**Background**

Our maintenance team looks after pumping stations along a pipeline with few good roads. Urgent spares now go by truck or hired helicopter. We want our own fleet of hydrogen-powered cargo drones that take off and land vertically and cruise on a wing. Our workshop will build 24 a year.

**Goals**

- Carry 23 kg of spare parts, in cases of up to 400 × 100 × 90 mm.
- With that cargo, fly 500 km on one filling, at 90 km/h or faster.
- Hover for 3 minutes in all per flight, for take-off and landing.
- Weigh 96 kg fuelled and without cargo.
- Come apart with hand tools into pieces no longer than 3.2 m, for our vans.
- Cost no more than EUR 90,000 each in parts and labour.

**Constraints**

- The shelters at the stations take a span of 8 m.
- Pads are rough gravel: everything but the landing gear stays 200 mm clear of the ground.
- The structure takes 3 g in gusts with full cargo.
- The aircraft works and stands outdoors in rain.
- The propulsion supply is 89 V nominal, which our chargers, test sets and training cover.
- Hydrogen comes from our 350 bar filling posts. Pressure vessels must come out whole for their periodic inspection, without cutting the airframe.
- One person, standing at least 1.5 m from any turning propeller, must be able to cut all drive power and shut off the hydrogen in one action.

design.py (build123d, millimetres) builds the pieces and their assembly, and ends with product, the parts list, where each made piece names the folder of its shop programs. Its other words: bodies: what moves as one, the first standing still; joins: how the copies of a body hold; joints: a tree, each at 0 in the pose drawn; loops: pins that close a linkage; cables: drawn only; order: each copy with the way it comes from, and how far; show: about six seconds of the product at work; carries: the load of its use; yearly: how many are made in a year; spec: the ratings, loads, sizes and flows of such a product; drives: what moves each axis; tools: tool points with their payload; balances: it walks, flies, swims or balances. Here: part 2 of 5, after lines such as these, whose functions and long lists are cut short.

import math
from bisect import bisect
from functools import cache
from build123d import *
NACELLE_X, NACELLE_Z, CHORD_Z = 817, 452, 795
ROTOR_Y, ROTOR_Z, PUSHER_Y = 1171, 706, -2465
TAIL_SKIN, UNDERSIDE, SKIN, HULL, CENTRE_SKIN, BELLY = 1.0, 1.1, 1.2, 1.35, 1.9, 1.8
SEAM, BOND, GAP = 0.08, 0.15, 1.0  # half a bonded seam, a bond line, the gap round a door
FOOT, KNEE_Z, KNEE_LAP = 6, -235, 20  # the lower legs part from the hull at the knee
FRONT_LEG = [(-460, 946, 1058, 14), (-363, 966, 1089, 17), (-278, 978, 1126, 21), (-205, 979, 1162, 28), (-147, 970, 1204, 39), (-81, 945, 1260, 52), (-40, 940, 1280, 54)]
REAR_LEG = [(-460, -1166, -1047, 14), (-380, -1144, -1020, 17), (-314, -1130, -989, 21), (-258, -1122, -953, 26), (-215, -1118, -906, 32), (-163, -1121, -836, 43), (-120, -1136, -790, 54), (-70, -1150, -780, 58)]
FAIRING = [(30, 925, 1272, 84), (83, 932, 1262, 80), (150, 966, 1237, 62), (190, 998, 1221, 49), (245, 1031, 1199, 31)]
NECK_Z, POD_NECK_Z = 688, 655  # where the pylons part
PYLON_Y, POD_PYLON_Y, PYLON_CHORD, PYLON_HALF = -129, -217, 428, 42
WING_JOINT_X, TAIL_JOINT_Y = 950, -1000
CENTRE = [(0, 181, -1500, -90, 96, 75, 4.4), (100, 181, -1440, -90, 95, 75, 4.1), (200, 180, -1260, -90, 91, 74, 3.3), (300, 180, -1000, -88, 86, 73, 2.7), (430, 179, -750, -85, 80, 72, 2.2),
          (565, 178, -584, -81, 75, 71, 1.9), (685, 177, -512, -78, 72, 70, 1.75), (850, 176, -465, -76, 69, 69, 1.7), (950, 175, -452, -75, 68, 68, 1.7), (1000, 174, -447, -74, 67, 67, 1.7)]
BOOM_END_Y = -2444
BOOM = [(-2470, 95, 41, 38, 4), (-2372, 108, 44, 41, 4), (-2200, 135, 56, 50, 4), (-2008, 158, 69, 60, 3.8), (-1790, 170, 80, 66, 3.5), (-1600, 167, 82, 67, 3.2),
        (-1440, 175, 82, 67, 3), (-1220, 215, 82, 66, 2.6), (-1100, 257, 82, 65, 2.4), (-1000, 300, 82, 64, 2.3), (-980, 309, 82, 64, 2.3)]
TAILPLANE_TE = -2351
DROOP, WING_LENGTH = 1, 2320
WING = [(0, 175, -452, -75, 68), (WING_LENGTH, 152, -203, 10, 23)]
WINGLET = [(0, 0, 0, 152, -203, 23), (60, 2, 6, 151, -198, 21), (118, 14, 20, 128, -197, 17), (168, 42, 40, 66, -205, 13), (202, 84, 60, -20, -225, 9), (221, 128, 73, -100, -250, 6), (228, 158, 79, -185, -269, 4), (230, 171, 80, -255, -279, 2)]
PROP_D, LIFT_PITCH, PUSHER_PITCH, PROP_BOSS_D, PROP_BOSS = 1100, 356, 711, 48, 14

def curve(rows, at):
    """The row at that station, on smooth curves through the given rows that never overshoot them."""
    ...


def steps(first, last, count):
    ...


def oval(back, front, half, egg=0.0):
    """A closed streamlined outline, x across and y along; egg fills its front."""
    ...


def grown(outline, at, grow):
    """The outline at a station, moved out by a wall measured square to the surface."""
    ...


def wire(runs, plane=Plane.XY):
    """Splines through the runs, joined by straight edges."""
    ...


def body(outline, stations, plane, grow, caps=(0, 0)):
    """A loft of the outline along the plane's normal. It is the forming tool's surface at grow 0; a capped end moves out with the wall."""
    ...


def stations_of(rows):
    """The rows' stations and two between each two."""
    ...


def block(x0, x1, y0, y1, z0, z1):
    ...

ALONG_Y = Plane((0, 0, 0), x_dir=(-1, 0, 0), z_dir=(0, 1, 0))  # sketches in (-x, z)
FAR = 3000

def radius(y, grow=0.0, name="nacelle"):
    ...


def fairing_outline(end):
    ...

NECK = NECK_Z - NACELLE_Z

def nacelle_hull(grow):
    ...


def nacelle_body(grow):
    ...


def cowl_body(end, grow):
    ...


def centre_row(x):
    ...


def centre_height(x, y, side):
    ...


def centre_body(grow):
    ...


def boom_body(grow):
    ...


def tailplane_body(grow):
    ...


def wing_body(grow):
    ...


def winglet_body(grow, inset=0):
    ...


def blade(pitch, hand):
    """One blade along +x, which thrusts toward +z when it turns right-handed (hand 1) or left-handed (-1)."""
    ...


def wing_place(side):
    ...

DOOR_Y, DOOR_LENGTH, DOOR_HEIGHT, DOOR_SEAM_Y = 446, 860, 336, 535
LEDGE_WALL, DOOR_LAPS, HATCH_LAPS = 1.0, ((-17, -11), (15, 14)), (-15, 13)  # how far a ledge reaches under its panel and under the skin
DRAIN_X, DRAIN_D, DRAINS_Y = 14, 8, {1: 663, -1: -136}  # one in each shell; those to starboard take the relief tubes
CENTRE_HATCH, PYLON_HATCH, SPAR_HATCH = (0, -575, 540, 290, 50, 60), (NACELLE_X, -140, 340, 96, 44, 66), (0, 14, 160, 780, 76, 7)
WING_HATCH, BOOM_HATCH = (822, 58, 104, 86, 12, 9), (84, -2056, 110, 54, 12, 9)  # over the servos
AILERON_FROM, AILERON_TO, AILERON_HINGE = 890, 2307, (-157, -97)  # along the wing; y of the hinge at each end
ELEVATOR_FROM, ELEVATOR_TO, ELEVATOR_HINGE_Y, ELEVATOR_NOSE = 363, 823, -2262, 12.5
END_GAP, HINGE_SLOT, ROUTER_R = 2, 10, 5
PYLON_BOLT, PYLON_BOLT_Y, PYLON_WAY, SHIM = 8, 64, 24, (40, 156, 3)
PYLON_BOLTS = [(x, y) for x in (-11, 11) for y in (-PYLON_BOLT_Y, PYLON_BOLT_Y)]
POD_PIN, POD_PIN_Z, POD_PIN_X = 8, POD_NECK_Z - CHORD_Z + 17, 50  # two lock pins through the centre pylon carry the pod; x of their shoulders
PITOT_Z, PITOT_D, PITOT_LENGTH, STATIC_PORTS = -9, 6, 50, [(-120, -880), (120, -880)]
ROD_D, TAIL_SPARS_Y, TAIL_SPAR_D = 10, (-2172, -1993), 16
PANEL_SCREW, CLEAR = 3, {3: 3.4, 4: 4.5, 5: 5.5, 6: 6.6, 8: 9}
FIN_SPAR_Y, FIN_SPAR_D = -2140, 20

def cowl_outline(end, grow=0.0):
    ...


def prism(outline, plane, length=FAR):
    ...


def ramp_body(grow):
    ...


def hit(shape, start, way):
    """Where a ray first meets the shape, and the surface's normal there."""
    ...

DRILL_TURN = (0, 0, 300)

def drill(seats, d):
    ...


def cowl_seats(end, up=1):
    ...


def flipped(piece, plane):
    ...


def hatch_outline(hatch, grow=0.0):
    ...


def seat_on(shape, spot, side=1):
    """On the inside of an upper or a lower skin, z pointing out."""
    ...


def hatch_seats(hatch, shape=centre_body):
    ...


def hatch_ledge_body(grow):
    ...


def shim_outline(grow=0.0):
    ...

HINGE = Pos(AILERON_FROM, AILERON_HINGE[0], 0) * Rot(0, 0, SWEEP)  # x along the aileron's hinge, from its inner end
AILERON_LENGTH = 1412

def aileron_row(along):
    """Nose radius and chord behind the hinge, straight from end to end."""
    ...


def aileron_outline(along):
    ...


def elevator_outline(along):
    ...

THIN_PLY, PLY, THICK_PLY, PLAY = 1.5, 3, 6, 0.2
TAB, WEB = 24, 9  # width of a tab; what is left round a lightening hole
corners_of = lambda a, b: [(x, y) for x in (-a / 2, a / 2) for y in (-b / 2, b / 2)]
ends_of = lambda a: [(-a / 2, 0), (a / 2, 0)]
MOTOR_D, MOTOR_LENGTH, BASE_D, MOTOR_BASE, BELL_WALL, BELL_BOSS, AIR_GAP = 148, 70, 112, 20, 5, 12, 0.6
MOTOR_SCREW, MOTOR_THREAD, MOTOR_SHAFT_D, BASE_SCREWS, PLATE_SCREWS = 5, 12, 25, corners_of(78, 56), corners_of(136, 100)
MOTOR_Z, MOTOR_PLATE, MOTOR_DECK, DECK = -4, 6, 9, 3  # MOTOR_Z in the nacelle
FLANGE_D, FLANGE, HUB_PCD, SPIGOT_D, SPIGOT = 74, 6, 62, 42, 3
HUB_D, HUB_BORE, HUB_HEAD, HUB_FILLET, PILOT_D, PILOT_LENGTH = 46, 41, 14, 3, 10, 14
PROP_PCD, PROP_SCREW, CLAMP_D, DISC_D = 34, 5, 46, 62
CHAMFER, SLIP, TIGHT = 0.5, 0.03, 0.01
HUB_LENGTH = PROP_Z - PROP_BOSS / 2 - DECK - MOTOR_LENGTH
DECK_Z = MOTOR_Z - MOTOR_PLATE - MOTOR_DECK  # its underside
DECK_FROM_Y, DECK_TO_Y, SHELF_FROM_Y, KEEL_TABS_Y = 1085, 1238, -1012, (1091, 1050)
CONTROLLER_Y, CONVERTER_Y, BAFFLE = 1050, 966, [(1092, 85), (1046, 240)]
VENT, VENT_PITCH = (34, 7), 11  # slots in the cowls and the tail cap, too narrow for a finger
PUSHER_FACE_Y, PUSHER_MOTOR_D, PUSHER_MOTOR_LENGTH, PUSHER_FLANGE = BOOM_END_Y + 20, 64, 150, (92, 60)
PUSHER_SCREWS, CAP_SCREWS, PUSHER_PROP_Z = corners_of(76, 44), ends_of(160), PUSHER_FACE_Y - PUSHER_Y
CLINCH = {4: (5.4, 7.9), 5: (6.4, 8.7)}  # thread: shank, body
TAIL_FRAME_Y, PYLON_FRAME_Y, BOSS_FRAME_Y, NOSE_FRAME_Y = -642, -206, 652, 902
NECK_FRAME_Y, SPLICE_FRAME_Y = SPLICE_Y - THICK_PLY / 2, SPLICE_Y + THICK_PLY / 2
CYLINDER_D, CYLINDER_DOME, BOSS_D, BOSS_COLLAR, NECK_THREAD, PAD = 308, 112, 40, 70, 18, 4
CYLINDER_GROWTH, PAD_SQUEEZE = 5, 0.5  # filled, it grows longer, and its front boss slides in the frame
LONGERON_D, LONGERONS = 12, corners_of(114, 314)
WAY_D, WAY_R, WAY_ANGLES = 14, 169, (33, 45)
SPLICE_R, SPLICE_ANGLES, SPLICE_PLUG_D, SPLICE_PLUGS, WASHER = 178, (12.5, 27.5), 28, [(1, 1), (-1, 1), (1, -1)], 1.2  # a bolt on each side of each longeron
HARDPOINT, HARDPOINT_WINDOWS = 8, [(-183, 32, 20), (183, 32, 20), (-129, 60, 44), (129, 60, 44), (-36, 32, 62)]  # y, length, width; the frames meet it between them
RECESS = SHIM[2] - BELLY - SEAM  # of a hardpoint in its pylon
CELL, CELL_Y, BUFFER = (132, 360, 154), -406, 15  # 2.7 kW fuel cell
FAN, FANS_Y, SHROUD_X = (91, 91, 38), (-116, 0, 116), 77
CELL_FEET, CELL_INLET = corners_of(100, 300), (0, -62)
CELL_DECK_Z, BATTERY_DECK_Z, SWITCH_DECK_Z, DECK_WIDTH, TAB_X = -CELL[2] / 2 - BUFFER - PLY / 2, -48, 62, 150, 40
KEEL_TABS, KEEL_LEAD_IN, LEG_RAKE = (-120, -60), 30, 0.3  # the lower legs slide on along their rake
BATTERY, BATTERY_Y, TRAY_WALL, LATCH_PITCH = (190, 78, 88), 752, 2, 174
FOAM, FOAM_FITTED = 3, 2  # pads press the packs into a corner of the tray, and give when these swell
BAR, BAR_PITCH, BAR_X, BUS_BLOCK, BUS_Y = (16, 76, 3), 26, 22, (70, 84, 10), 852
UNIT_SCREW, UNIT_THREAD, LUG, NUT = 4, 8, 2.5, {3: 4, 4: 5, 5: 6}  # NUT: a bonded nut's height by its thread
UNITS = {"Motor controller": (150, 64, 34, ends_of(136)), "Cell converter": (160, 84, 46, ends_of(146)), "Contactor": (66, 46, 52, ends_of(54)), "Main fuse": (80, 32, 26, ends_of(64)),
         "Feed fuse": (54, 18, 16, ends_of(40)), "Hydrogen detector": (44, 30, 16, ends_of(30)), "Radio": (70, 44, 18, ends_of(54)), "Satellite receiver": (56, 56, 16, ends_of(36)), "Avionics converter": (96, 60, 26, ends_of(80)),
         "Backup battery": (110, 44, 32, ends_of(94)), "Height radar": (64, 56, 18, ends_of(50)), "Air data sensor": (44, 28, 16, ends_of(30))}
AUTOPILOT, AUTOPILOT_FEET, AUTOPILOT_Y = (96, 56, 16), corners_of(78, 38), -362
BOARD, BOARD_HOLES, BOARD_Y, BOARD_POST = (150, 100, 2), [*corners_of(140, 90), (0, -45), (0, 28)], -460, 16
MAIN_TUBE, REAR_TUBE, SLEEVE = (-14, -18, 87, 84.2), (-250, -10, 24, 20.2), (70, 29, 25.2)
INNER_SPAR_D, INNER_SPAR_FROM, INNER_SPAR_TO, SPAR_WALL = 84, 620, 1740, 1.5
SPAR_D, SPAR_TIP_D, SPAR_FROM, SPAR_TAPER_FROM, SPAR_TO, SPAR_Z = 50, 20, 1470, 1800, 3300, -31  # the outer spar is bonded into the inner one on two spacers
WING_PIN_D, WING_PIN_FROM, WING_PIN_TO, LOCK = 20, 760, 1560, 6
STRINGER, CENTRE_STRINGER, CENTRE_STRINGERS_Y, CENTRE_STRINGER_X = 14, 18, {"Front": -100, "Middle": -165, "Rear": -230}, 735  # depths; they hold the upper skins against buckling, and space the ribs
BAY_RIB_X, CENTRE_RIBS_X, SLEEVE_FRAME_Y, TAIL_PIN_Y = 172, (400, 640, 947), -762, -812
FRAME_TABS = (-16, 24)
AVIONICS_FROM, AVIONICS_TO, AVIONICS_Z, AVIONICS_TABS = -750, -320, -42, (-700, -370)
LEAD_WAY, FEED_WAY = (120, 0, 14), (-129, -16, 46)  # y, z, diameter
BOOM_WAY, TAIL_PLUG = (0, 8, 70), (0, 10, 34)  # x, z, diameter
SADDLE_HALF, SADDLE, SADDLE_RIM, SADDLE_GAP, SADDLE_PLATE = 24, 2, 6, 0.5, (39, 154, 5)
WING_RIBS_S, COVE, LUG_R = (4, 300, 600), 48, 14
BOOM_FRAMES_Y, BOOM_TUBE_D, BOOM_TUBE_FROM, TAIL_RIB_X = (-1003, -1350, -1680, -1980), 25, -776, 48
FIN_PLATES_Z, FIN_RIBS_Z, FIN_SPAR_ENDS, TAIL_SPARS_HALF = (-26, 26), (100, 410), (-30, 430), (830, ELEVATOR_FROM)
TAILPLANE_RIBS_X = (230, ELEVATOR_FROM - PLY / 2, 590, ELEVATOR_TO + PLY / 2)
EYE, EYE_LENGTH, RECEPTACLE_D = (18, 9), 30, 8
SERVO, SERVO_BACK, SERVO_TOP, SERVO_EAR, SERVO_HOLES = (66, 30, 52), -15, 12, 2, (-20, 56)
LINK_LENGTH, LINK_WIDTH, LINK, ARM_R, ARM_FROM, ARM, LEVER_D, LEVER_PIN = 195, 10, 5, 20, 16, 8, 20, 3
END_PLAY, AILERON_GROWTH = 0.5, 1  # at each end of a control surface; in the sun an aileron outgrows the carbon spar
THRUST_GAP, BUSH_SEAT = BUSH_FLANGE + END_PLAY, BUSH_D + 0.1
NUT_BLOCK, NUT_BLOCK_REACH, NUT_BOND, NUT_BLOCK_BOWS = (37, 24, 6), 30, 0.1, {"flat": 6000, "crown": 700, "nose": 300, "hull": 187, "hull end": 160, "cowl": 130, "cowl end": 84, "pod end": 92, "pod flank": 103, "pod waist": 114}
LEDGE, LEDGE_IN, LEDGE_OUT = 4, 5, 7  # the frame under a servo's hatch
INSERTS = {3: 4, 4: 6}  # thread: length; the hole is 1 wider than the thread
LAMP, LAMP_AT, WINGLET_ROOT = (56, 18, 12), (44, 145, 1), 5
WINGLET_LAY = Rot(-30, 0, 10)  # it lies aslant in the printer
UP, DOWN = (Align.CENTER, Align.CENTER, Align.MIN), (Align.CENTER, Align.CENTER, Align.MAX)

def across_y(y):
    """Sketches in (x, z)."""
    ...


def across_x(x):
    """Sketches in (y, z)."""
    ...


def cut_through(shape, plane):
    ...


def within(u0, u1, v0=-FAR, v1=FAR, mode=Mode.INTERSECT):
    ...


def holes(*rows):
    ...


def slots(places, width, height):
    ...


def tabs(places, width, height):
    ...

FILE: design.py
def lighten(sketch, first, last, v=0, largest=60):
    """A row of round holes from first to last, each as large as the outline and the other holes let it be."""
    edges, found, u = sketch.face().wires(), [], first
    room = lambda u: min(largest, u - first, last - u, *(e.distance_to((u, v, 0)) - WEB for e in edges), *(u - c - d / 2 - WEB for c, _, d in found))
    while u < last:
        if 8 <= room(u) and room(u + 4) < room(u) + 2 and sketch.face().is_inside((u, v, 0)):
            found.append((u, v, 2 * int(room(u))))
        u += 4
    holes(*found)


def flat(sketch, thickness=PLY):
    with BuildPart() as plate:
        extrude(sketch.sketch, thickness / 2, dir=(0, 0, 1), both=True)
    return plate.part


def unit_holes(name, *place):
    """Screw holes for a unit at (u, v) or (u, v, turn)."""
    with Locations(Pos(*place[:2]) * Rot(0, 0, *place[2:] or (0,))):
        with Locations(*UNITS[name][3]):
            Circle(CLEAR[UNIT_SCREW] / 2, mode=Mode.SUBTRACT)


def turned(points):
    """A solid of revolution about z from (radius, z) corners."""
    with BuildPart() as piece:
        with BuildSketch(Plane.XZ):
            Polygon(*points, align=None)
        revolve(axis=Axis.Z)
    return piece.part


def tube(d, bore, length):
    return turned([(bore / 2, 0), (d / 2, 0), (d / 2, length), (bore / 2, length)])


def cross_hole(d, z, length=100, turn=0):
    with Locations(Pos(0, 0, z) * Rot(0, 0, turn) * Rot(0, 90, 0)):
        Cylinder(d / 2, length, mode=Mode.SUBTRACT)


def bolt_circle(pcd):
    return [(pcd / 2 * math.cos(math.radians(a)), pcd / 2 * math.sin(math.radians(a))) for a in range(45, 360, 90)]


# ---- Drives

def hub_outline():
    """From the propeller's pilot down to the flange."""
    c, pilot, top, r = CHAMFER, (PILOT_D - SLIP) / 2, HUB_LENGTH + PILOT_LENGTH, HUB_D / 2
    return [(pilot - c, top), (pilot, top - c), (pilot, HUB_LENGTH), (r - c, HUB_LENGTH), (r, HUB_LENGTH - c), (r, FLANGE), (FLANGE_D / 2 - c, FLANGE), (FLANGE_D / 2, FLANGE - c), (FLANGE_D / 2, c), (FLANGE_D / 2 - c, 0)]


def hub_inside():
    return [(SPIGOT_D / 2 + CHAMFER, 0), (SPIGOT_D / 2, CHAMFER), (SPIGOT_D / 2, SPIGOT + 1), (HUB_BORE / 2, SPIGOT + 1), (HUB_BORE / 2, HUB_LENGTH - HUB_HEAD)]


def make_hub():
    """Carries the rotor's thrust, torque and tilting moment down to the motor's bell; 100 N m of tilt stress it by 28 MPa."""
    with BuildPart() as hub:
        with BuildSketch(Plane.XZ) as section:
            Polygon(*hub_outline(), *hub_inside(), (0, HUB_LENGTH - HUB_HEAD), (0, HUB_LENGTH + PILOT_LENGTH), align=None)
            fillet(section.vertices().sort_by_distance((HUB_D / 2, FLANGE, 0))[0], HUB_FILLET)
        revolve(axis=Axis.Z)
        with Locations(*bolt_circle(HUB_PCD)):
            Hole(CLEAR[MOTOR_SCREW] / 2)
        with Locations(*bolt_circle(PROP_PCD)):
            Hole(PROP_SCREW / 2)
    return hub.part


def propeller_washer(d):
    with BuildSketch() as sketch:
        Circle(d / 2)
        holes((0, 0, PILOT_D + PLAY), *((x, y, CLEAR[PROP_SCREW]) for x, y in bolt_circle(PROP_PCD)))
    return flat(sketch, DECK)


def make_clamp_plate():
    return propeller_washer(CLAMP_D)


def make_hub_disc():
    """Under a rotor; it keeps rain out of the gap round the hub."""
    return propeller_washer(DISC_D)


def propeller(pitch, hand):
    with BuildPart() as prop:
        Cylinder(PROP_BOSS_D / 2, PROP_BOSS, rotation=(0, 0, 90))
        with PolarLocations(0, 2):
            add(blade(pitch, hand))
        for z, align in ((PROP_BOSS / 2, UP), (-PROP_BOSS / 2, DOWN)):
            with Locations((0, 0, z)):
                Cylinder(DISC_D / 2 + 1, 10, align=align, mode=Mode.SUBTRACT)
        Hole(PILOT_D / 2)
        with Locations(*bolt_circle(PROP_PCD)):
            Hole(CLEAR[PROP_SCREW] / 2)
    return prop.part


def make_stator():
    """The fixed part of a lift motor: base with tapped holes, and the wound teeth."""
    core = MOTOR_D / 2 - BELL_WALL - AIR_GAP
    with BuildPart() as fixed:
        Cylinder(BASE_D / 2, MOTOR_BASE, align=UP)
        with BuildSketch(Plane.XY.offset(MOTOR_BASE)):
            Circle(core)
            with PolarLocations(core - 4, 24):
                Rectangle(16, 4, mode=Mode.SUBTRACT)
        extrude(amount=MOTOR_LENGTH - MOTOR_BASE - BELL_BOSS - 2)
        Hole(MOTOR_SHAFT_D / 2 + SLIP)
        with PolarLocations(30, 6):
            Hole(11)
        with Locations(*BASE_SCREWS):
            Cylinder(MOTOR_SCREW / 2, MOTOR_THREAD, align=UP, mode=Mode.SUBTRACT)
    return fixed.part


def make_bell():
    """The turning part: magnet bell with the outlets of its fan, the hub's spigot, and the shaft."""
    r, shaft, spigot, top, boss = MOTOR_D / 2, (MOTOR_SHAFT_D - SLIP) / 2, (SPIGOT_D - SLIP) / 2, MOTOR_LENGTH, FLANGE_D / 2 + 1
    with BuildPart() as turning:
        add(turned([(0, 2), (shaft, 2), (shaft, top - BELL_BOSS), (boss, top - BELL_BOSS), (boss, top - BELL_WALL), (r - BELL_WALL, top - BELL_WALL), (r - BELL_WALL, MOTOR_BASE), (r, MOTOR_BASE),
                    (r, top - 2), (r - 2, top), (spigot, top), (spigot, top + SPIGOT - CHAMFER), (spigot - CHAMFER, top + SPIGOT), (0, top + SPIGOT)]))
        with PolarLocations(53, 8):
            Hole(12)
        with Locations(*bolt_circle(HUB_PCD)):
            Hole(MOTOR_SCREW / 2)
    return turning.part


def make_motor_plate():
    """Screwed under a lift motor; its arms reach out past the bell, so that the drive lifts out from above."""
    reach = math.hypot(*BASE_SCREWS[0])
    with BuildSketch() as sketch:
        Circle(reach + 4)
        holes((0, 0, 2 * reach - 8))
        for inner, outer in zip(BASE_SCREWS, PLATE_SCREWS):
            SlotCenterPoint((Vector(inner) + Vector(outer)) / 2, outer, 18)
        holes(*((x, y, CLEAR[MOTOR_SCREW]) for x, y in BASE_SCREWS + PLATE_SCREWS))
    return flat(sketch, MOTOR_PLATE)


def motor_deck(end):
    with BuildSketch() as sketch:
        add(cut_through(nacelle_hull(-BOND), Plane.XY.offset(DECK_Z)))
        within(-FAR, FAR, end * DECK_FROM_Y, end * DECK_TO_Y)
        slots([(0, end * KEEL_TABS_Y[0])], PLY, TAB / 2)
        holes((0, end * ROTOR_Y, BASE_D), *((x, end * ROTOR_Y + y, CLEAR[MOTOR_SCREW]) for x, y in PLATE_SCREWS))
    return flat(sketch, MOTOR_DECK)


def make_front_motor_deck():
    return motor_deck(1)


def make_rear_motor_deck():
    return motor_deck(-1)


def shelf(end, first):
    """Next to a motor, toward the nacelle's middle, in the air from the cowl's inlet."""
    add(cut_through(nacelle_hull(-BOND), Plane.XY.offset(DECK_Z)))
    within(-FAR, FAR, first, end * DECK_FROM_Y)
    slots([(0, end * KEEL_TABS_Y[1])], PLY, TAB)
    unit_holes("Motor controller", 0, end * CONTROLLER_Y)
    holes(*((side * x, end * CONTROLLER_Y, d) for side in (1, -1) for x, d in ((33, 48), (102, 44))))


def make_front_shelf():
    with BuildSketch() as sketch:
        shelf(1, NOSE_FRAME_Y + PLY / 2)
        unit_holes("Cell converter", 0, CONVERTER_Y)
        holes(*((side * x, y, d) for side in (1, -1) for x, y, d in ((35, 942, 54), (35, 997, 42), (112, 942, 56), (110, 1000, 42))))
    return flat(sketch)


def make_rear_shelf():
    with BuildSketch() as sketch:
        shelf(-1, SHELF_FROM_Y)
    return flat(sketch)


def cowl(end):
    """The motor's fan draws air in by the slots in the back, down past the controller and up through the stator, and blows it out by the slots in the top."""
    top, fairing = NECK - SEAM, body(fairing_outline(end), stations_of(FAIRING), Plane.XY, HULL / 2)
    (y0, z0), (y1, z1) = BAFFLE
    wall = Face(Wire.make_polygon([(end * y, z) for y, z in ((y0, z0), (y0 + 1, z0), (y1 + 1, z1), (y1, z1))]))
    with BuildPart() as cover:
        add(cowl_body(end, HULL) & prism(cowl_outline(end, -GAP / 2), Plane.YZ.offset(-200), 400) & block(-200, 200, -FAR, FAR, 0, top))
        add(cowl_body(end, 0) & block(-200, 200, -FAR, FAR, 0, top - HULL), mode=Mode.SUBTRACT)
        add(prism(wall, Plane.YZ.offset(-200), 400) & fairing & block(-200, 200, -FAR, FAR, 0, top - HULL / 2))
        with BuildSketch(Plane.XY.offset(top)):
            with Locations((0, end * ROTOR_Y)):
                Circle(HUB_D / 2 + 2)
            with Locations((0, end * (ROTOR_Y - 72))):
                with GridLocations(0, VENT_PITCH, 1, 8):
                    SlotOverall(*VENT)
        extrude(amount=-3, mode=Mode.SUBTRACT)
        with BuildSketch(across_y(end * (y1 - 2))):
            with Locations((0, 194)):
                with GridLocations(0, VENT_PITCH, 1, 7):
                    SlotOverall(*VENT)
        extrude(amount=end * 120, mode=Mode.SUBTRACT)
        drill([handed(side, seat, True) for side in (1, -1) for seat in cowl_seats(end)], CLEAR[PANEL_SCREW])
    return cover.part


def make_front_cowl():
    return cowl(1)


def make_rear_cowl():
    return cowl(-1)


def make_pusher_case():
    """A geared inrunner with a mounting flange; it slides into the boom from behind."""
    with BuildPart() as case:
        Cylinder(PUSHER_MOTOR_D / 2, PUSHER_MOTOR_LENGTH, align=DOWN)
        chamfer(case.edges().sort_by(Axis.Z)[0], 2)
        with BuildSketch():
            RectangleRounded(*PUSHER_FLANGE, 8)
            holes(*((x, y, CLEAR[MOTOR_SCREW]) for x, y in PUSHER_SCREWS))
        extrude(amount=FLANGE)
        with Locations((0, 0, FLANGE)):
            Hole(MOTOR_SHAFT_D / 2 + SLIP, 50)
    return case.part


def make_pusher_output():
    seat, shaft, pilot = PUSHER_PROP_Z - PROP_BOSS / 2, (MOTOR_SHAFT_D - SLIP) / 2, (PILOT_D - SLIP) / 2
    with BuildPart() as output:
        add(turned([(0, FLANGE - 49), (shaft, FLANGE - 49), (shaft, FLANGE + 1), (HUB_D / 2, FLANGE + 1), (HUB_D / 2, seat), (pilot, seat), (pilot, seat + 11), (pilot - 1, seat + 12), (0, seat + 12)]))
        with Locations(*((x, y, seat) for x, y in bolt_circle(PROP_PCD))):
            Hole(PROP_SCREW / 2, 16)
    return output.part


def make_pusher_bulkhead():
    with BuildSketch() as sketch:
        add(cut_through(boom_body(-BOND), across_y(PUSHER_FACE_Y)))
        slots([(side * TAIL_RIB_X, 0) for side in (1, -1)], PLY, TAB)
        holes((0, 0, PUSHER_MOTOR_D + 0.5), *((x, z, CLINCH[MOTOR_SCREW][0]) for x, z in PUSHER_SCREWS), *((x, z, CLINCH[UNIT_SCREW][0]) for x, z in CAP_SCREWS))
        holes(*((x, z, 18) for x, z in corners_of(126, 24)))  # the cooling air leaves here
    return flat(sketch, DECK)


def make_tail_cap():
    """Screwed to the bulkhead, over the motor's flange."""
    depth = PUSHER_FACE_Y - BOOM_END_Y
    with BuildPart() as cap:
        with BuildSketch(across_y(BOOM_END_Y)):
            add(cut_through(boom_body(-2 * BOND), across_y(BOOM_END_Y)))
            holes((0, 0, HUB_D + 3), *((x, z, CLEAR[UNIT_SCREW]) for x, z in CAP_SCREWS))
            with GridLocations(104, VENT_PITCH, 2, 4):
                SlotOverall(*VENT, mode=Mode.SUBTRACT)
        extrude(amount=depth, dir=(0, 1, 0))
        with BuildSketch(across_y(BOOM_END_Y + 2)):
            RectangleRounded(PUSHER_FLANGE[0] + 4, PUSHER_FLANGE[1] + 6, 10)
            RectangleRounded(146, 48, 8)
        extrude(amount=-depth, mode=Mode.SUBTRACT)
        with Locations(across_y(BOOM_END_Y)):
            with Locations(*CAP_SCREWS):
                Hole(4.5, depth - DECK)
    return cap.part


# ---- Nacelle structure

def way(angle, sx, sz, r=WAY_R):
    return sx * r * math.sin(math.radians(angle)), sz * r * math.cos(math.radians(angle))


SPLICE_BOLTS = [way(angle, sx, sz, SPLICE_R) for angle in SPLICE_ANGLES for sx in (1, -1) for sz in (1, -1)]
SPLICE_PLUGS_AT = [way(WAY_ANGLES[1], sx, sz, SPLICE_R) for sx, sz in SPLICE_PLUGS]


def frame_outline(y, thickness=PLY):
    """The hull's inside at a frame; under the pylon it reaches up to the hardpoint."""
    if abs(y - PYLON_Y) < PYLON_CHORD / 2:
        add(cut_through(nacelle_body(-BOND), across_y(y + math.copysign(thickness / 2, y - PYLON_Y))))
        within(-FAR, FAR, -FAR, NECK - RECESS - HARDPOINT - BOND)
    else:
        Circle(min(radius(y + face * thickness / 2, -BOND) for face in (1, -1)))


def frame_holes(ways=True):
    holes(*((x, z, LONGERON_D + PLAY) for x, z in LONGERONS))
    if ways:
        holes(*((*way(a, sx, sz), WAY_D) for a in WAY_ANGLES for sx in (1, -1) for sz in (1, -1)))


def deck_slots(*heights):
    slots([(side * TAB_X, z) for side in (1, -1) for z in heights], TAB, PLY)


def splice_holes():
    frame_holes(False)
    holes(*((x, z, CLEAR[MOTOR_SCREW]) for x, z in SPLICE_BOLTS), *((x, z, SPLICE_PLUG_D) for x, z in SPLICE_PLUGS_AT))


def door_relief(y):
    """Room for the doors' ledge, toward +x."""
    r = min(radius(y + face * PLY / 2, -2 * BOND - LEDGE_WALL - 0.1) for face in (1, -1))
    high = (DOOR_HEIGHT / 2 + DOOR_LAPS[1][1]) * math.sqrt(1 - ((y - DOOR_Y) / (DOOR_LENGTH / 2 + DOOR_LAPS[1][0])) ** 2) + 1
    with BuildSketch(mode=Mode.PRIVATE) as relief:
        within(0, 300, -high, high, Mode.ADD)
        Circle(r, mode=Mode.SUBTRACT)
    return relief.sketch


def make_splice_frame():
    """The rear end of the nacelle's front; it passes over the cylinder."""
    with BuildSketch() as sketch:
        frame_outline(SPLICE_FRAME_Y, THICK_PLY)
        holes((0, 0, CYLINDER_D + 2 * PAD))
        splice_holes()
    return flat(sketch, THICK_PLY)


def make_neck_frame():
    with BuildSketch() as sketch:
        frame_outline(NECK_FRAME_Y, THICK_PLY)
        splice_holes()
        holes((0, 0, BOSS_D + PLAY))
        with PolarLocations(100, 4):
            Circle(62, mode=Mode.SUBTRACT)
    return flat(sketch, THICK_PLY)


def make_door_frame():
    with BuildSketch() as sketch:
        frame_outline(DOOR_SEAM_Y)
        add(door_relief(DOOR_SEAM_Y), mode=Mode.SUBTRACT)
        holes((0, 0, CYLINDER_D + 2 * PAD + PLAY))
        frame_holes()
    return flat(sketch)


def make_pylon_frame():
    """Shut on the side of the outlet. A hand reaches the regulator through it, and a driver the splice's bolts."""
    with BuildSketch() as sketch:
        frame_outline(PYLON_FRAME_Y)
        frame_holes(False)
        deck_slots(CELL_DECK_Z)
        unit_holes("Hydrogen detector", *DETECTOR_AT)
        slots([(side * radius(PYLON_FRAME_Y), 0) for side in (1, -1)], 2 * NUT_BLOCK[2] + 4, NUT_BLOCK[1] + 0.4)  # for the hoods' nut blocks
        holes((-38, 20, 204), (0, -146, 64), (-122, -102, 48), *((x, z, 10) for x, z in SPLICE_BOLTS), *((*way(WAY_ANGLES[1], sx, 1), WAY_D) for sx in (1, -1)))
    return flat(sketch)


def make_boss_frame():
    """The firewall between the batteries and the cylinder: shut, and coated with intumescent paint."""
    with BuildSketch() as sketch:
        frame_outline(BOSS_FRAME_Y)
        add(door_relief(BOSS_FRAME_Y), mode=Mode.SUBTRACT)
        frame_holes()
        deck_slots(BATTERY_DECK_Z, SWITCH_DECK_Z)
        holes((0, 0, BOSS_D + PLAY))
    return flat(sketch)


def make_tail_frame():
    with BuildSketch() as sketch:
        frame_outline(TAIL_FRAME_Y)
        ramp = [(hit(ramp_body(-BOND), (400, TAIL_FRAME_Y + PLY / 2, z), (-1, 0, 0))[0].X, z) for z in steps(-160, 160, 8)]
        for side in (1, -1):
            add(Face(wire([[(side * x, z) for x, z in ramp], [(side * 250, 160), (side * 250, -160)]])), mode=Mode.SUBTRACT)
        frame_holes(False)
        deck_slots(CELL_DECK_Z)
        slots([(0, z) for z in KEEL_TABS], PLY, TAB)
        holes((0, 118, 84), (-48, 40, 64), (-48, -40, 64), (-74, -124, 36), (-76, 118, 36), (42, 40, 60), (42, -40, 60), (92, 118, 12))  # shut on the side of the outlet, but for a cable
    return flat(sketch)


def make_nose_frame():
    with BuildSketch() as sketch:
        frame_outline(NOSE_FRAME_Y)
        deck_slots(BATTERY_DECK_Z, SWITCH_DECK_Z)
        slots([(0, z) for z in KEEL_TABS], PLY, TAB)
        holes((0, 108, 72), *((side * x, z, d) for side in (1, -1) for x, z, d in ((86, 6, 88), (46, -98, 66), (72, 100, 40))))
    return flat(sketch)


DETECTOR_AT = (0, 160)


def keel(end, frame_y):
    """Carries the motor deck and runs down the leg to the foot."""
    face = frame_y + end * PLY / 2
    add(cut_through(nacelle_body(-BOND), across_x(PLY / 2)))
    within(face, end * DECK_TO_Y, FOOT - NACELLE_Z, DECK_Z)
    with Locations(*((y, FOOT - NACELLE_Z) for y in curve(FRONT_LEG if end > 0 else REAR_LEG, FOOT - NACELLE_Z)[:2])):
        Rectangle(KEEL_LEAD_IN, KEEL_LEAD_IN, rotation=45, mode=Mode.SUBTRACT)
    tabs([(face, z) for z in KEEL_TABS], 2 * PLY, TAB)
    tabs([(end * KEEL_TABS_Y[0], DECK_Z)], TAB / 2, 2 * MOTOR_DECK)
    tabs([(end * KEEL_TABS_Y[1], DECK_Z)], TAB, 2 * PLY)


def make_front_keel():
    with BuildSketch() as sketch:
        keel(1, NOSE_FRAME_Y)
        holes((975, -85, 104), (1092, -88, 104), (1188, -64, 62), (1070, -205, 104), (1040, -310, 70), (1012, -392, 52))
    return flat(sketch)


def make_rear_keel():
    with BuildSketch() as sketch:
        keel(-1, TAIL_FRAME_Y)
        holes((-725, -98, 120), (-855, -92, 112), (-975, -96, 110), (-1085, -84, 84), (-1165, -60, 52), (-1040, -210, 110), (-1066, -318, 76), (-1090, -396, 56))
    return flat(sketch)


def deck(first, last):
    """A shelf between two frames, with its tabs."""
    within(-DECK_WIDTH / 2, DECK_WIDTH / 2, first + PLY / 2, last - PLY / 2, Mode.ADD)
    tabs([(side * TAB_X, (first + last) / 2) for side in (1, -1)], TAB, last - first + PLY)


def make_cell_deck():
    with BuildSketch() as sketch:
        deck(TAIL_FRAME_Y, PYLON_FRAME_Y)
        holes(*((x, CELL_Y + y, CLEAR[UNIT_SCREW]) for x, y in CELL_FEET), *((side * 39, y, 50) for side in (1, -1) for y in (-602, -506, -440, -372, -306)))
    return flat(sketch)


def make_battery_deck():
    with BuildSketch() as sketch:
        deck(BOSS_FRAME_Y, NOSE_FRAME_Y)
        holes((0, 724, 96), (0, 836, 96), (0, DRAINS_Y[1], DRAIN_D))
    return flat(sketch)


CONTACTOR_AT, FUSE_AT, FEED_FUSE_AT = (-30, 740, 90), (34, 730, 90), (-8, 676, 0)


def make_switch_deck():
    with BuildSketch() as sketch:
        deck(BOSS_FRAME_Y, NOSE_FRAME_Y)
        unit_holes("Contactor", *CONTACTOR_AT)
        unit_holes("Main fuse", *FUSE_AT)
        unit_holes("Feed fuse", *FEED_FUSE_AT)
    return flat(sketch)


def make_fan_shroud():
    """Parts the fuel cell's inlet side from its outlet side, so that the fans can't draw their own exhaust."""
    ys = steps(TAIL_FRAME_Y + PLY / 2, PYLON_FRAME_Y - PLY / 2, 4)
    rim = [(y, math.sqrt(radius(y, -BOND) ** 2 - (SHROUD_X + THIN_PLY / 2) ** 2)) for y in ys]
    with BuildSketch() as sketch:
        add(Face(wire([rim[::-1], [(y, -z) for y, z in rim]])))
        with Locations(*((CELL_Y + y, 0) for y in FANS_Y)):
            Rectangle(FAN[0] + 4, FAN[1] + 4, mode=Mode.SUBTRACT)
    return flat(sketch, THIN_PLY)


def make_cylinder_pad():
    with BuildSketch() as sketch:
        Circle(CYLINDER_D / 2 + PAD)
        holes((0, 0, CYLINDER_D - 2 * PAD_SQUEEZE))
    return flat(sketch, PAD)


FEET_Y = [sum(curve(rows, FOOT - NACELLE_Z)[:2]) / 2 for rows in (FRONT_LEG, REAR_LEG)]


def make_foot_pad():
    with BuildSketch() as sketch:
        Ellipse(16, 60)
        holes(*((x, 0, 5) for x, _ in ends_of(13)))  # drains
    return flat(sketch, FOOT)


def make_hardpoint():
    with BuildPart() as plate:
        with BuildSketch():
            add(Face(wire(grown(lambda _: oval(-PYLON_CHORD / 2, PYLON_CHORD / 2, PYLON_HALF), 0, -BOND))))
            holes((0, 0, PYLON_WAY), *((x, y, PYLON_BOLT) for x, y in PYLON_BOLTS))
            for y, length, width in HARDPOINT_WINDOWS:
                with Locations((0, y)):
                    RectangleRounded(width, length, 8, mode=Mode.SUBTRACT)
        extrude(amount=-HARDPOINT)
    return plate.part


def make_pylon_shim():
    with BuildSketch() as sketch:
        add(shim_outline())
        holes((0, 0, PYLON_WAY + 1), (0, -36, 26), (0, 36, 26), *((x, y, CLEAR[PYLON_BOLT]) for x, y in PYLON_BOLTS))
    return flat(sketch, SHIM[2])


def make_saddle_plate():
    """Under the heads of a pylon's bolts; it takes their pull out to the bends of both angles."""
    with BuildSketch() as sketch:
        RectangleRounded(*SADDLE_PLATE[:2], 4)
        holes((0, 0, PYLON_WAY), (0, -36, 22), (0, 36, 22), *((x, y, CLEAR[PYLON_BOLT]) for x, y in PYLON_BOLTS))
    return flat(sketch, SADDLE_PLATE[2])


TRAY = (BATTERY[0] + FOAM_FITTED, 2 * BATTERY[1] + FOAM_FITTED, BATTERY[2] + FOAM_FITTED)  # inside


def make_battery_tray():
    length, width, height = TRAY
    with BuildPart() as tray:
        with BuildSketch(Plane.YZ.offset(-length / 2 - TRAY_WALL)):
            Rectangle(width + 2 * TRAY_WALL, height + 2 * TRAY_WALL)
        extrude(amount=length + TRAY_WALL)
        with BuildSketch(Plane.YZ.offset(length / 2)):
            SlotOverall(LATCH_PITCH + 12, 12)
        extrude(amount=-20)
        Box(length, width, height, mode=Mode.SUBTRACT)
        with Locations(*((x, y) for x in (-46, 46) for y in (-40, 40))):
            Cylinder(30, FAR, mode=Mode.SUBTRACT)
        with Locations(*(across_y(0) * Pos(x, 0) for x in (-62, -6, 50)), *(across_x(-length / 2) * Pos(y, 0) for y in (-40, 40))):
            Cylinder(24, width + 20, mode=Mode.SUBTRACT)
        with Locations(Plane.YZ.offset(length / 2)):
            with Locations(*ends_of(LATCH_PITCH)):
                Hole((UNIT_SCREW + 1) / 2, INSERTS[UNIT_SCREW] + 4)
    return tray.part


def make_battery_latch():
    with BuildSketch() as sketch:
        SlotOverall(LATCH_PITCH + 14, 20)
        holes(*((x, y, CLEAR[UNIT_SCREW]) for x, y in ends_of(LATCH_PITCH)))
    return flat(sketch, DECK)


def make_battery_pad():
    with BuildSketch() as sketch:
        RectangleRounded(2 * BATTERY[1] - 10, 16, 3)
    return flat(sketch, FOAM)


BAR_HOLES = [(0, k * BAR_PITCH) for k in (-1, 0, 1)]


def make_bus_block():
    with BuildPart() as insulator:
        Box(*BUS_BLOCK, align=UP)
        Box(6, BUS_BLOCK[1], BUS_BLOCK[2] + 8, align=UP)
        with Locations((-BAR_X, 0, BUS_BLOCK[2]), (BAR_X, 0, BUS_BLOCK[2])):
            with Locations(*BAR_HOLES):
                Hole(CLINCH[MOTOR_SCREW][1] / 2 + 1, BUS_BLOCK[2] - 2)
    return insulator.part


def make_bus_bar():
    """Lug, bar and clinched nut are clamped metal to metal, under a spring washer."""
    with BuildSketch() as sketch:
        RectangleRounded(*BAR[:2], 2)
        holes(*((x, y, CLINCH[MOTOR_SCREW][0]) for x, y in BAR_HOLES))
    return flat(sketch, BAR[2])


def nut_block(kind):
    """Bonded under a skin's edge; it reaches out under the panel, whose screw goes into its insert."""
    length, width, depth = NUT_BLOCK
    bow, along, across = NUT_BLOCK_BOWS[kind], (NUT_BLOCK_REACH - length, NUT_BLOCK_REACH), (-width / 2, width / 2)
    (ends, run), plane = ((across, along), Plane.YZ) if kind == "hull end" else ((along, across), Plane.XZ)
    top = lambda u: (u, math.sqrt(bow * bow - u * u) - bow)
    with BuildPart() as nut:
        with BuildSketch(plane.offset(run[0])):
            with BuildLine():
                ThreePointArc(top(ends[0]), (0, 0), top(ends[1]))
                Polyline(top(ends[1]), (ends[1], -depth), (ends[0], -depth), top(ends[0]))
            make_face()
        extrude(amount=run[1] - run[0])
        with BuildSketch(Plane.XZ):
            Polygon((-along[0], -depth), (along[1], -depth), (along[1], top(along[1])[1] * (kind != "hull end") - 2), align=None)
        extrude(amount=width, both=True, mode=Mode.SUBTRACT)
        Hole((RECEPTACLE_D if "pod" in kind else PANEL_SCREW + 1) / 2)
    return nut.part


def make_flat_nut_block():
    return nut_block("flat")


def make_crown_nut_block():
    return nut_block("crown")


def make_nose_nut_block():
    return nut_block("nose")


def make_cowl_nut_block():
    return nut_block("cowl")


def make_cowl_end_nut_block():
    return nut_block("cowl end")


def make_hull_nut_block():
    return nut_block("hull")


def make_hull_end_nut_block():
    return nut_block("hull end")


def make_pod_end_nut_block():
    return nut_block("pod end")


def make_pod_flank_nut_block():
    return nut_block("pod flank")


def make_pod_waist_nut_block():
    return nut_block("pod waist")


def ledge(hatch, shape):
    """Bonded under the rim of a servo's opening; the hatch lies on its ledge and is screwed to its inserts."""
    inside, seats = shape(-NUT_BOND), hatch_seats(hatch, shape)
    with BuildPart() as frame:
        add(prism(hatch_outline(hatch, LEDGE_OUT) - hatch_outline(hatch, -LEDGE_IN), Plane.XY).cut(inside.moved(Pos(0, 0, -LEDGE))))
        with Locations(*seats):
            Cylinder(4.5, 2 * NUT_BLOCK[2], rotation=DRILL_TURN)
        add(inside, mode=Mode.INTERSECT)
        with Locations(*seats):
            Cylinder((PANEL_SCREW + 1) / 2, 3 * NUT_BLOCK[2], rotation=DRILL_TURN, mode=Mode.SUBTRACT)
    return frame.part


@cache
def make_starboard_wing_ledge():
    return ledge(WING_HATCH, wing_body)


def make_port_wing_ledge():
    return flipped(make_starboard_wing_ledge(), Plane.YZ)


@cache
def make_starboard_boom_ledge():
    return ledge(BOOM_HATCH, boom_body)


def make_port_boom_ledge():
    return flipped(make_starboard_boom_ledge(), Plane.YZ)


# ---- Centre wing, wings, tail and pod

def tube_holes():
    holes(*((y, z, d + PLAY) for y, z, d, _ in (MAIN_TUBE, REAR_TUBE)), LEAD_WAY)


def stringer_slot(u, top, depth):
    """In a rib, down from its upper edge at that height; the stringer is notched from below to the same line."""
    within(u - THIN_PLY / 2 - BOND, u + THIN_PLY / 2 + BOND, top - depth / 2 - BOND, top + 10, Mode.SUBTRACT)


def stringer_notch(u, top, depth):
    within(u - PLY / 2 - BOND, u + PLY / 2 + BOND, top - 2 * depth, top - depth / 2, Mode.SUBTRACT)

def centre_stringer(y):
    with BuildSketch() as sketch:
        section = cut_through(centre_body(-BOND), across_y(y - THIN_PLY / 2))
        add(section)
        add(section.moved(Pos(0, -CENTRE_STRINGER)), mode=Mode.SUBTRACT)
        within(-CENTRE_STRINGER_X, CENTRE_STRINGER_X, 0)
        for x in (BAY_RIB_X, *CENTRE_RIBS_X[:2]):
            for side in (1, -1):
                stringer_notch(side * x, centre_height(x, y, 1), CENTRE_STRINGER)
    return flat(sketch, THIN_PLY)


def make_front_centre_stringer():
    return centre_stringer(CENTRE_STRINGERS_Y["Front"])


def make_middle_centre_stringer():
    return centre_stringer(CENTRE_STRINGERS_Y["Middle"])


def make_rear_centre_stringer():
    return centre_stringer(CENTRE_STRINGERS_Y["Rear"])


def centre_rib(x):
    with BuildSketch() as sketch:
        add(cut_through(centre_body(-BOND), across_x(x + PLY / 2)))
        within(max(centre_row(x)[1] + 50, TAIL_JOINT_Y + 1 + PLY), FAR)
        tube_holes()
        holes(FEED_WAY)
        for y in CENTRE_STRINGERS_Y.values() if x < CENTRE_STRINGER_X else ():
            stringer_slot(y, centre_height(x, y, 1), CENTRE_STRINGER)
        if x == BAY_RIB_X:
            slots([(y, AVIONICS_Z) for y in AVIONICS_TABS], TAB, PLY)
            slots([(SLEEVE_FRAME_Y, z) for z in FRAME_TABS], PLY, TAB)
            tabs([(TAIL_JOINT_Y + 1 + PLY, z) for z in FRAME_TABS], 2 * PLY, TAB)
        lighten(sketch, TAIL_JOINT_Y + TAB, -160, *((10, 36) if x == BAY_RIB_X else (0,)))
        lighten(sketch, 40, 104)
    return flat(sketch)


def make_bay_rib():
    return centre_rib(BAY_RIB_X)


def make_inner_centre_rib():
    return centre_rib(CENTRE_RIBS_X[0])


def make_outer_centre_rib():
    return centre_rib(CENTRE_RIBS_X[1])


def make_joint_rib():
    return centre_rib(CENTRE_RIBS_X[2])


def boom_tube_holes(d, middle=BOOM_WAY):
    holes(*((side * SLEEVE[0], 0, d + PLAY) for side in (1, -1)), middle)


def make_joint_frame():
    with BuildSketch() as sketch:
        add(cut_through(centre_body(-BOND), across_y(TAIL_JOINT_Y + 1)))
        within(-280, 280)
        boom_tube_holes(SLEEVE[1], TAIL_PLUG)
        slots([(side * BAY_RIB_X, z) for side in (1, -1) for z in FRAME_TABS], PLY, TAB)
        holes((-126, 4, 60), (126, 4, 60))
    return flat(sketch)


def make_sleeve_frame():
    with BuildSketch() as sketch:
        add(cut_through(centre_body(-NUT_BOND), across_y(SLEEVE_FRAME_Y - PLY / 2)))
        within(PLY / 2 - BAY_RIB_X, BAY_RIB_X - PLY / 2)
        reach = CENTRE_HATCH[3] / 2 + HATCH_LAPS[1] + 1
        add(Face.make_rect(2 * reach, 120, Plane((0, 60, 0))) - cut_through(hatch_ledge_body(-BOND), across_y(SLEEVE_FRAME_Y - PLY / 2)), mode=Mode.SUBTRACT)
        tabs([(0, z) for z in FRAME_TABS], 2 * BAY_RIB_X + PLY, TAB)
        boom_tube_holes(SLEEVE[1])
        holes((-126, 8, 60), (126, 8, 60))
    return flat(sketch)


AVIONICS = {"Radio": [(-122, -365, 90), (122, -365, 90)], "Satellite receiver": [(-122, -458, 90), (122, -458, 90)], "Avionics converter": [(-112, -575, 90)], "Backup battery": [(112, -575, 90)],
            "Height radar": [(124, -700, 90)], "Air data sensor": [(-124, -700, 90)], "Motor controller": [(0, -700, 0)]}  # the radar looks down beside the pod


def make_avionics_deck():
    with BuildSketch() as sketch:
        within(PLY / 2 - BAY_RIB_X, BAY_RIB_X - PLY / 2, AVIONICS_FROM, AVIONICS_TO, Mode.ADD)
        tabs([(0, y) for y in AVIONICS_TABS], 2 * BAY_RIB_X + PLY, TAB)
        for name, places in AVIONICS.items():
            for place in places:
                unit_holes(name, *place)
                holes((*place[:2], min(2 * abs(UNITS[name][3][0][0]) - 20, 64)))
        holes(*((x, AUTOPILOT_Y + y, CLEAR[UNIT_SCREW]) for x, y in AUTOPILOT_FEET), *((x, BOARD_Y + y, CLEAR[PANEL_SCREW]) for x, y in BOARD_HOLES), (-36, BOARD_Y, 58), (36, BOARD_Y, 58), (0, -590, 130))
    return flat(sketch)


def make_pitot_block():
    """Fills the nose of the wing behind the pitot tube's hole."""
    with BuildPart() as seat:
        add(centre_body(-NUT_BOND) & block(-12, 12, CENTRE[0][1] - 28, FAR, -FAR, -1))
        with Locations(ALONG_Y * Pos(0, PITOT_Z)):
            Cylinder(PITOT_D / 2 + 0.05, FAR, mode=Mode.SUBTRACT)
    return seat.part


def saddle_foot(neck):
    """Underside, rear end and front end of a saddle's foot."""
    return neck - CHORD_Z + BELLY + SEAM, *((-270, 15) if neck == NECK_Z else (-310, -60))


def saddle_side(neck, slotted=False):
    """The outline of a saddle's upright, in (y, z)."""
    floor, rear, front = saddle_foot(neck)
    (my, mz, md, _), (ry, rz, rd, _) = MAIN_TUBE, REAR_TUBE
    reach, low = md / 2 + SADDLE_RIM + 2, rz + rd / 2 + SADDLE_RIM + 2
    with BuildSketch() as side:
        Polygon((rear, floor), (front, floor), (front, floor + 8), (my + reach, mz - reach / 2), (my + reach, mz + reach), (my - reach, mz + reach), (FEED_WAY[0], low), (min(rear, ry - rd), low), (rear, floor + 8), align=None)
        fillet([v for v in side.vertices() if v.Y > 0], 10)
        holes((my, mz, md + PLAY), (ry, rz, rd + PLAY), (FEED_WAY[0], FEED_WAY[1] - 18, 68), (-200, -52, 52))
        if neck == POD_NECK_Z:
            holes((POD_PYLON_Y, -102, 38), (-266, -66, 46), (-158, -92, 34), (-86, -92, 30))
            with Locations(*((POD_PYLON_Y + y, POD_PIN_Z) for y, _ in ends_of(2 * PYLON_BOLT_Y))):
                add(pin_outline(POD_PIN, slotted), mode=Mode.SUBTRACT)
    return side.face()


def saddle_holes(neck):
    """In the foot: x, y, width, length. The pod's eye bolts pass through slots."""
    y, size = (POD_PYLON_Y, (EYE[1] + 2, EYE[0] + 8)) if neck == POD_NECK_Z else (PYLON_Y, (CLEAR[PYLON_BOLT],) * 2)
    return [(0, y, PYLON_WAY, PYLON_WAY), *((u, y + v, *size) for u, v in PYLON_BOLTS)]


def saddle(neck, slotted=False):
    """The right one of the two angles that hang a pylon on the cross tubes."""
    floor = saddle_foot(neck)[0]
    with BuildPart() as angle:
        with BuildSketch(across_y(0)):
            for inset, mode in ((0, Mode.ADD), (SADDLE, Mode.SUBTRACT)):
                with Locations((0, floor + inset)):
                    RectangleRounded(2 * (SADDLE_HALF - inset), 400, 2 * SADDLE - inset, align=(Align.CENTER, Align.MIN), mode=mode)
        extrude(amount=400, both=True)
        add(prism(saddle_side(neck, slotted), across_x(SADDLE_GAP), 100), mode=Mode.INTERSECT)
        with BuildSketch(Plane.XY.offset(floor)):
            for x, y, width, length in saddle_holes(neck):
                with Locations((x, y)):
                    SlotOverall(length, width, rotation=90) if length > width else Circle(width / 2)
        extrude(amount=5, both=True, mode=Mode.SUBTRACT)
    return angle.part


def make_right_nacelle_saddle():
    return saddle(NECK_Z)


def make_left_nacelle_saddle():
    return flipped(make_right_nacelle_saddle(), Plane.YZ)


def make_right_pod_saddle():
    return saddle(POD_NECK_Z, True)


def make_left_pod_saddle():
    return flipped(saddle(POD_NECK_Z), Plane.YZ)


def spar_diameter(x):
    return SPAR_D + (SPAR_TIP_D - SPAR_D) * max(x - SPAR_TAPER_FROM, 0) / (SPAR_TO - SPAR_TAPER_FROM)


def tube_in_wing(plane, y, z, d=None):
    """Where a level tube along x passes a rib of the drooped wing, and the hole for it."""
    wing = wing_place(1)
    start = (wing.inverse() * Pos(WING_JOINT_X, y, CHORD_Z + z)).position
    spot = plane.intersect(Axis(start, (math.cos(math.radians(DROOP)), 0, math.sin(math.radians(DROOP)))))
    local = plane.to_local_coords(spot)
    return local.X, local.Y, (d or spar_diameter(WING_JOINT_X + spot.X)) + 0.3


FORMER_S = AILERON_FROM + 3 * AILERON_LENGTH / 4 + 6
# Stringers of the outer wing: share of the chord, from, to. The servo's hatch parts the first.
STRINGERS = {"Inner nose": (0.27, 0, 765), "Outer nose": (0.27, 872, FORMER_S), "Crest": (0.4, 0, FORMER_S), "Third": (0.52, 0, AILERON_FROM - PLY), "Fourth": (0.67, 0, AILERON_FROM), "Fifth": (0.8, 0, AILERON_FROM + PLY)}


@cache
def stringer_line(name):
    """Along the upper skin, on which a line at one share of the chord is straight."""
    share, first, last = STRINGERS[name]
    spots = [(s, curve(WING, s)[0] + share * (curve(WING, s)[1] - curve(WING, s)[0])) for s in (first, last)]
    seats = [seat_on(wing_body, spot) for spot in spots]
    return Edge.make_line(*(seat.origin - Vector(0, 0, BOND / 2 + THIN_PLY / 2 * abs(seat.z_dir.Y / seat.z_dir.Z)) for seat in seats))


def stringer_plane(name):
    run = stringer_line(name) % 0
    return Plane((*tuple(stringer_line(name) @ 0)[:2], 0), x_dir=(run.X, run.Y, 0), z_dir=(run.Y, -run.X, 0))


def stringer_meets(name, plane):
    """Where the stringer's upper edge crosses a rib's plane, if it reaches it."""
    line = stringer_line(name)
    spot = plane.intersect(Axis(line @ 0, line % 0))
    return spot if line.distance_to(spot) < PLY else None


def stringer_slots(plane):
    for spot in filter(None, (stringer_meets(name, plane) for name in STRINGERS)):
        stringer_slot(*tuple(plane.to_local_coords(spot))[:2], STRINGER)


def stringer(name):
    plane, ribs = stringer_plane(name), [*map(across_x, WING_RIBS_S), *map(hinge_plane, HINGE_RIBS + FORMER_RIBS)]
    (u0, v0, _), (u1, v1, _) = (plane.to_local_coords(stringer_line(name) @ t) for t in (0, 1))
    with BuildSketch() as sketch:
        Polygon((u0, v0 - STRINGER), (u1, v1 - STRINGER), (u1, v1), (u0, v0), align=None)
        within(WING_RIBS_S[0] - PLY / 2, FAR)
        for spot in filter(None, (stringer_meets(name, rib) for rib in ribs)):
            stringer_notch(*tuple(plane.to_local_coords(spot))[:2], STRINGER)
    return flat(sketch, THIN_PLY)


def make_inner_nose_stringer():
    return stringer("Inner nose")


def make_outer_nose_stringer():
    return stringer("Outer nose")


def make_crest_stringer():
    return stringer("Crest")


def make_third_stringer():
    return stringer("Third")


def make_fourth_stringer():
    return stringer("Fourth")


def make_fifth_stringer():
    return stringer("Fifth")


def make_spar_spacer():
    with BuildSketch() as sketch:
        Circle(INNER_SPAR_D / 2 - SPAR_WALL - BOND)
        holes((0, SPAR_Z - MAIN_TUBE[1], SPAR_D + PLAY))
    return flat(sketch, MOTOR_DECK)


def inner_rib(s):
    plane = across_x(s)
    with BuildSketch() as sketch:
        add(cut_through(wing_body(-BOND), plane.offset(PLY / 2)))
        within(curve(WING, s)[1] + 25, FAR)
        holes(tube_in_wing(plane, *MAIN_TUBE[:2], INNER_SPAR_D), tube_in_wing(plane, *REAR_TUBE[:2], WING_PIN_D), LEAD_WAY)
        stringer_slots(plane)
        lighten(sketch, -400, 110)
    return flat(sketch)


def make_root_rib():
    return inner_rib(WING_RIBS_S[0])


def make_second_rib():
    return inner_rib(WING_RIBS_S[1])


def make_third_rib():
    return inner_rib(WING_RIBS_S[2])


def hinge_plane(along):
    """Square to the aileron's hinge; sketches from the hinge forward and up."""
    return Plane(HINGE * Location(across_x(along)))


def servo_seat(u):
    """The window and screw holes of a servo whose hinge lies at u."""
    shaft = u + LINK_LENGTH
    slots([(shaft + SERVO_BACK + SERVO[0] / 2, 0)], SERVO[0] + PLAY, SERVO[1] + PLAY)
    holes(*((shaft + y, 0, CLEAR[PANEL_SCREW]) for y in SERVO_HOLES))


HINGE_RIBS = (-PLY / 2, AILERON_LENGTH / 2, AILERON_LENGTH + PLY / 2)
FORMER_RIBS = (AILERON_LENGTH / 4, 3 * AILERON_LENGTH / 4)


def outer_rib(along):
    plane = hinge_plane(along)
    lead = plane.to_local_coords(plane.intersect(Axis((0, *LEAD_WAY[:2]), (1, 0, 0))))
    with BuildSketch() as sketch:
        add(cut_through(wing_body(-BOND), plane.offset(PLY / 2)))
        within({HINGE_RIBS[0]: 25 - aileron_row(0)[1], HINGE_RIBS[2]: 25 - aileron_row(along)[1], HINGE_RIBS[1]: COVE - THIN_PLY / 2}.get(along, COVE + THIN_PLY / 2), FAR)
        if along == HINGE_RIBS[1]:
            within(0, COVE, -LUG_R, LUG_R, Mode.ADD)
            Circle(LUG_R)
        if along in HINGE_RIBS:
            holes((0, 0, BUSH_SEAT))
        if along == HINGE_RIBS[0]:
            servo_seat(0)
        holes(tube_in_wing(plane, MAIN_TUBE[0], SPAR_Z), (lead.X, 0, 10))
        stringer_slots(plane)
        if along != HINGE_RIBS[0]:
            lighten(sketch, COVE + WEB, lead.X)
    return flat(sketch)


def make_servo_rib():
    return outer_rib(HINGE_RIBS[0])


def make_inner_former():
    return outer_rib(FORMER_RIBS[0])


def make_hinge_rib():
    return outer_rib(HINGE_RIBS[1])


def make_outer_former():
    return outer_rib(FORMER_RIBS[1])


def make_tip_rib():
    return outer_rib(HINGE_RIBS[2])


COVE_PLANE = Plane(HINGE * Location(across_y(COVE)))


def cove_web(bay):
    """The rear spar, which closes the wing ahead of the aileron."""
    with BuildSketch() as sketch:
        add(cut_through(wing_body(-BOND), COVE_PLANE.offset(THIN_PLY / 2)))
        within(HINGE_RIBS[bay] + PLY / 2, HINGE_RIBS[bay + 1] - PLY / 2)
    return flat(sketch, THIN_PLY)


def make_inner_cove_web():
    return cove_web(0)


def make_outer_cove_web():
    return cove_web(1)


AILERON_RIBS = (THRUST_GAP + PLY / 2, AILERON_LENGTH / 2 + HINGE_SLOT / 2 + PLY, AILERON_LENGTH - THRUST_GAP - AILERON_GROWTH - PLY / 2)


def flap_rib(outline, along):
    with BuildSketch() as sketch:
        add(Face(wire(grown(outline, along + PLY / 2, -BOND))))
        within(outline(along)[0][0][0] + 14, FAR)
        holes((0, 0, ROD_D + 0.1))
    return flat(sketch)


def make_aileron_root_rib():
    return flap_rib(aileron_outline, AILERON_RIBS[0])


def make_aileron_middle_rib():
    return flap_rib(aileron_outline, AILERON_RIBS[1])


def make_aileron_tip_rib():
    return flap_rib(aileron_outline, AILERON_RIBS[2])


def make_elevator_rib():
    return flap_rib(elevator_outline, 0)


@cache
def winglet():
    spar = Pos(-WING_LENGTH, 0, 0) * wing_place(1).inverse() * Pos(SPAR_TO, MAIN_TUBE[0], CHORD_Z + SPAR_Z) * Rot(0, 90, 0)
    with BuildPart() as tip:
        add(winglet_body(SKIN))
        add(winglet_body(0, 0.2).cut(block(-10, WINGLET_ROOT, -FAR, FAR, -50, 50), block(0, FAR, -FAR, FAR, WINGLET[4][1], FAR), block(LAMP_AT[0] - LAMP[0] / 2 - 2, LAMP_AT[0] + LAMP[0] / 2 + 2, LAMP_AT[1] - LAMP[1] / 2 - 2, FAR, -50, 50), block(-10, 34, MAIN_TUBE[0] - 14, MAIN_TUBE[0] + 14, -50, 50)), mode=Mode.SUBTRACT)
        add(wing_body(-BOND).moved(Pos(-WING_LENGTH, 0, 0)) & block(-8, 1, -75, 100, -50, 50))
        add(block(-10, WINGLET_ROOT + 1, 5, 85, -9, 9), mode=Mode.SUBTRACT)
        with Locations(spar * Pos(0, 0, 1)):
            Cylinder(spar_diameter(WING_JOINT_X + WING_LENGTH - 8) / 2 + 0.05, 60, align=DOWN, mode=Mode.SUBTRACT)
        with Locations(LAMP_AT):
            Box(LAMP[0] + PLAY, LAMP[1] + PLAY, LAMP[2] + PLAY, mode=Mode.SUBTRACT)
        with Locations(Plane.YZ.offset(-10) * Pos(*LEAD_WAY[:2])):
            Cylinder(5, 26, align=UP, mode=Mode.SUBTRACT)
        with Locations(across_y(LAMP_AT[1]) * Pos(LAMP_AT[0], LAMP_AT[2])):
            Cylinder(3, 16, align=UP, mode=Mode.SUBTRACT)
    return tip.part


def make_starboard_winglet():
    with BuildPart() as tip:
        add(winglet().moved(WINGLET_LAY))
    return tip.part


def make_port_winglet():
    return flipped(make_starboard_winglet(), Plane.XY)


def boom_frame(y):
    with BuildSketch() as sketch:
        add(cut_through(boom_body(-BOND), across_y(y - PLY / 2)))
        half = curve(BOOM, y)[0] - 10
        within(-half, half)
        boom_tube_holes(BOOM_TUBE_D, TAIL_PLUG if y == BOOM_FRAMES_Y[0] else BOOM_WAY)
        if y == BOOM_FRAMES_Y[-1]:
            slots([(side * TAIL_RIB_X, 30) for side in (1, -1)], PLY, TAB)
        holes(*((side * (SLEEVE[0] + 52), 2, 64 if half > 200 else 40) for side in (1, -1) if half > 150))
    return flat(sketch)


def make_first_boom_frame():
    return boom_frame(BOOM_FRAMES_Y[0])


def make_second_boom_frame():
    return boom_frame(BOOM_FRAMES_Y[1])


def make_third_boom_frame():
    return boom_frame(BOOM_FRAMES_Y[2])


def make_last_boom_frame():
    return boom_frame(BOOM_FRAMES_Y[3])


def make_tail_rib():
    rear, front = PUSHER_FACE_Y + DECK, BOOM_FRAMES_Y[-1] - PLY / 2
    with BuildSketch() as sketch:
        add(cut_through(boom_body(-BOND), across_x(TAIL_RIB_X + PLY / 2)))
        within(rear, front)
        tabs([(front, 30)], 2 * PLY, TAB)
        tabs([(rear, 0)], 2 * DECK, TAB)
        slots([(FIN_SPAR_Y, z) for z in FIN_PLATES_Z], TAB, PLY)
        servo_seat(ELEVATOR_HINGE_Y)
        holes((ELEVATOR_HINGE_Y, 0, BUSH_SEAT), *((y, 0, TAIL_SPAR_D + PLAY) for y in TAIL_SPARS_Y), *((y, 0, 44) for y in (-2218, -2316, -2378)))
    return flat(sketch)


def make_fin_plate():
    with BuildSketch() as sketch:
        Rectangle(2 * TAIL_RIB_X - PLY, 44)
        Rectangle(2 * TAIL_RIB_X + PLY, TAB)
        holes((0, 0, FIN_SPAR_D + PLAY))
    return flat(sketch)


def tailplane_rib(x):
    with BuildSketch() as sketch:
        add(cut_through(tailplane_body(-BOND), across_x(x + PLY / 2)))
        within(ELEVATOR_HINGE_Y + ELEVATOR_NOSE + 5 if ELEVATOR_FROM < x < ELEVATOR_TO else TAILPLANE_TE + 20, FAR)
        holes(*((y, 0, TAIL_SPAR_D + PLAY) for y, half in zip(TAIL_SPARS_Y, TAIL_SPARS_HALF) if x < half))
        if not ELEVATOR_FROM < x < ELEVATOR_TO:
            holes((ELEVATOR_HINGE_Y, 0, BUSH_SEAT if x > TAILPLANE_RIBS_X[0] else ROD_D + 4))
        lighten(sketch, TAIL_SPARS_Y[0], -1850)
    return flat(sketch)


def make_tailplane_root_rib():
    return tailplane_rib(TAILPLANE_RIBS_X[0])


def make_tailplane_hinge_rib():
    return tailplane_rib(TAILPLANE_RIBS_X[1])
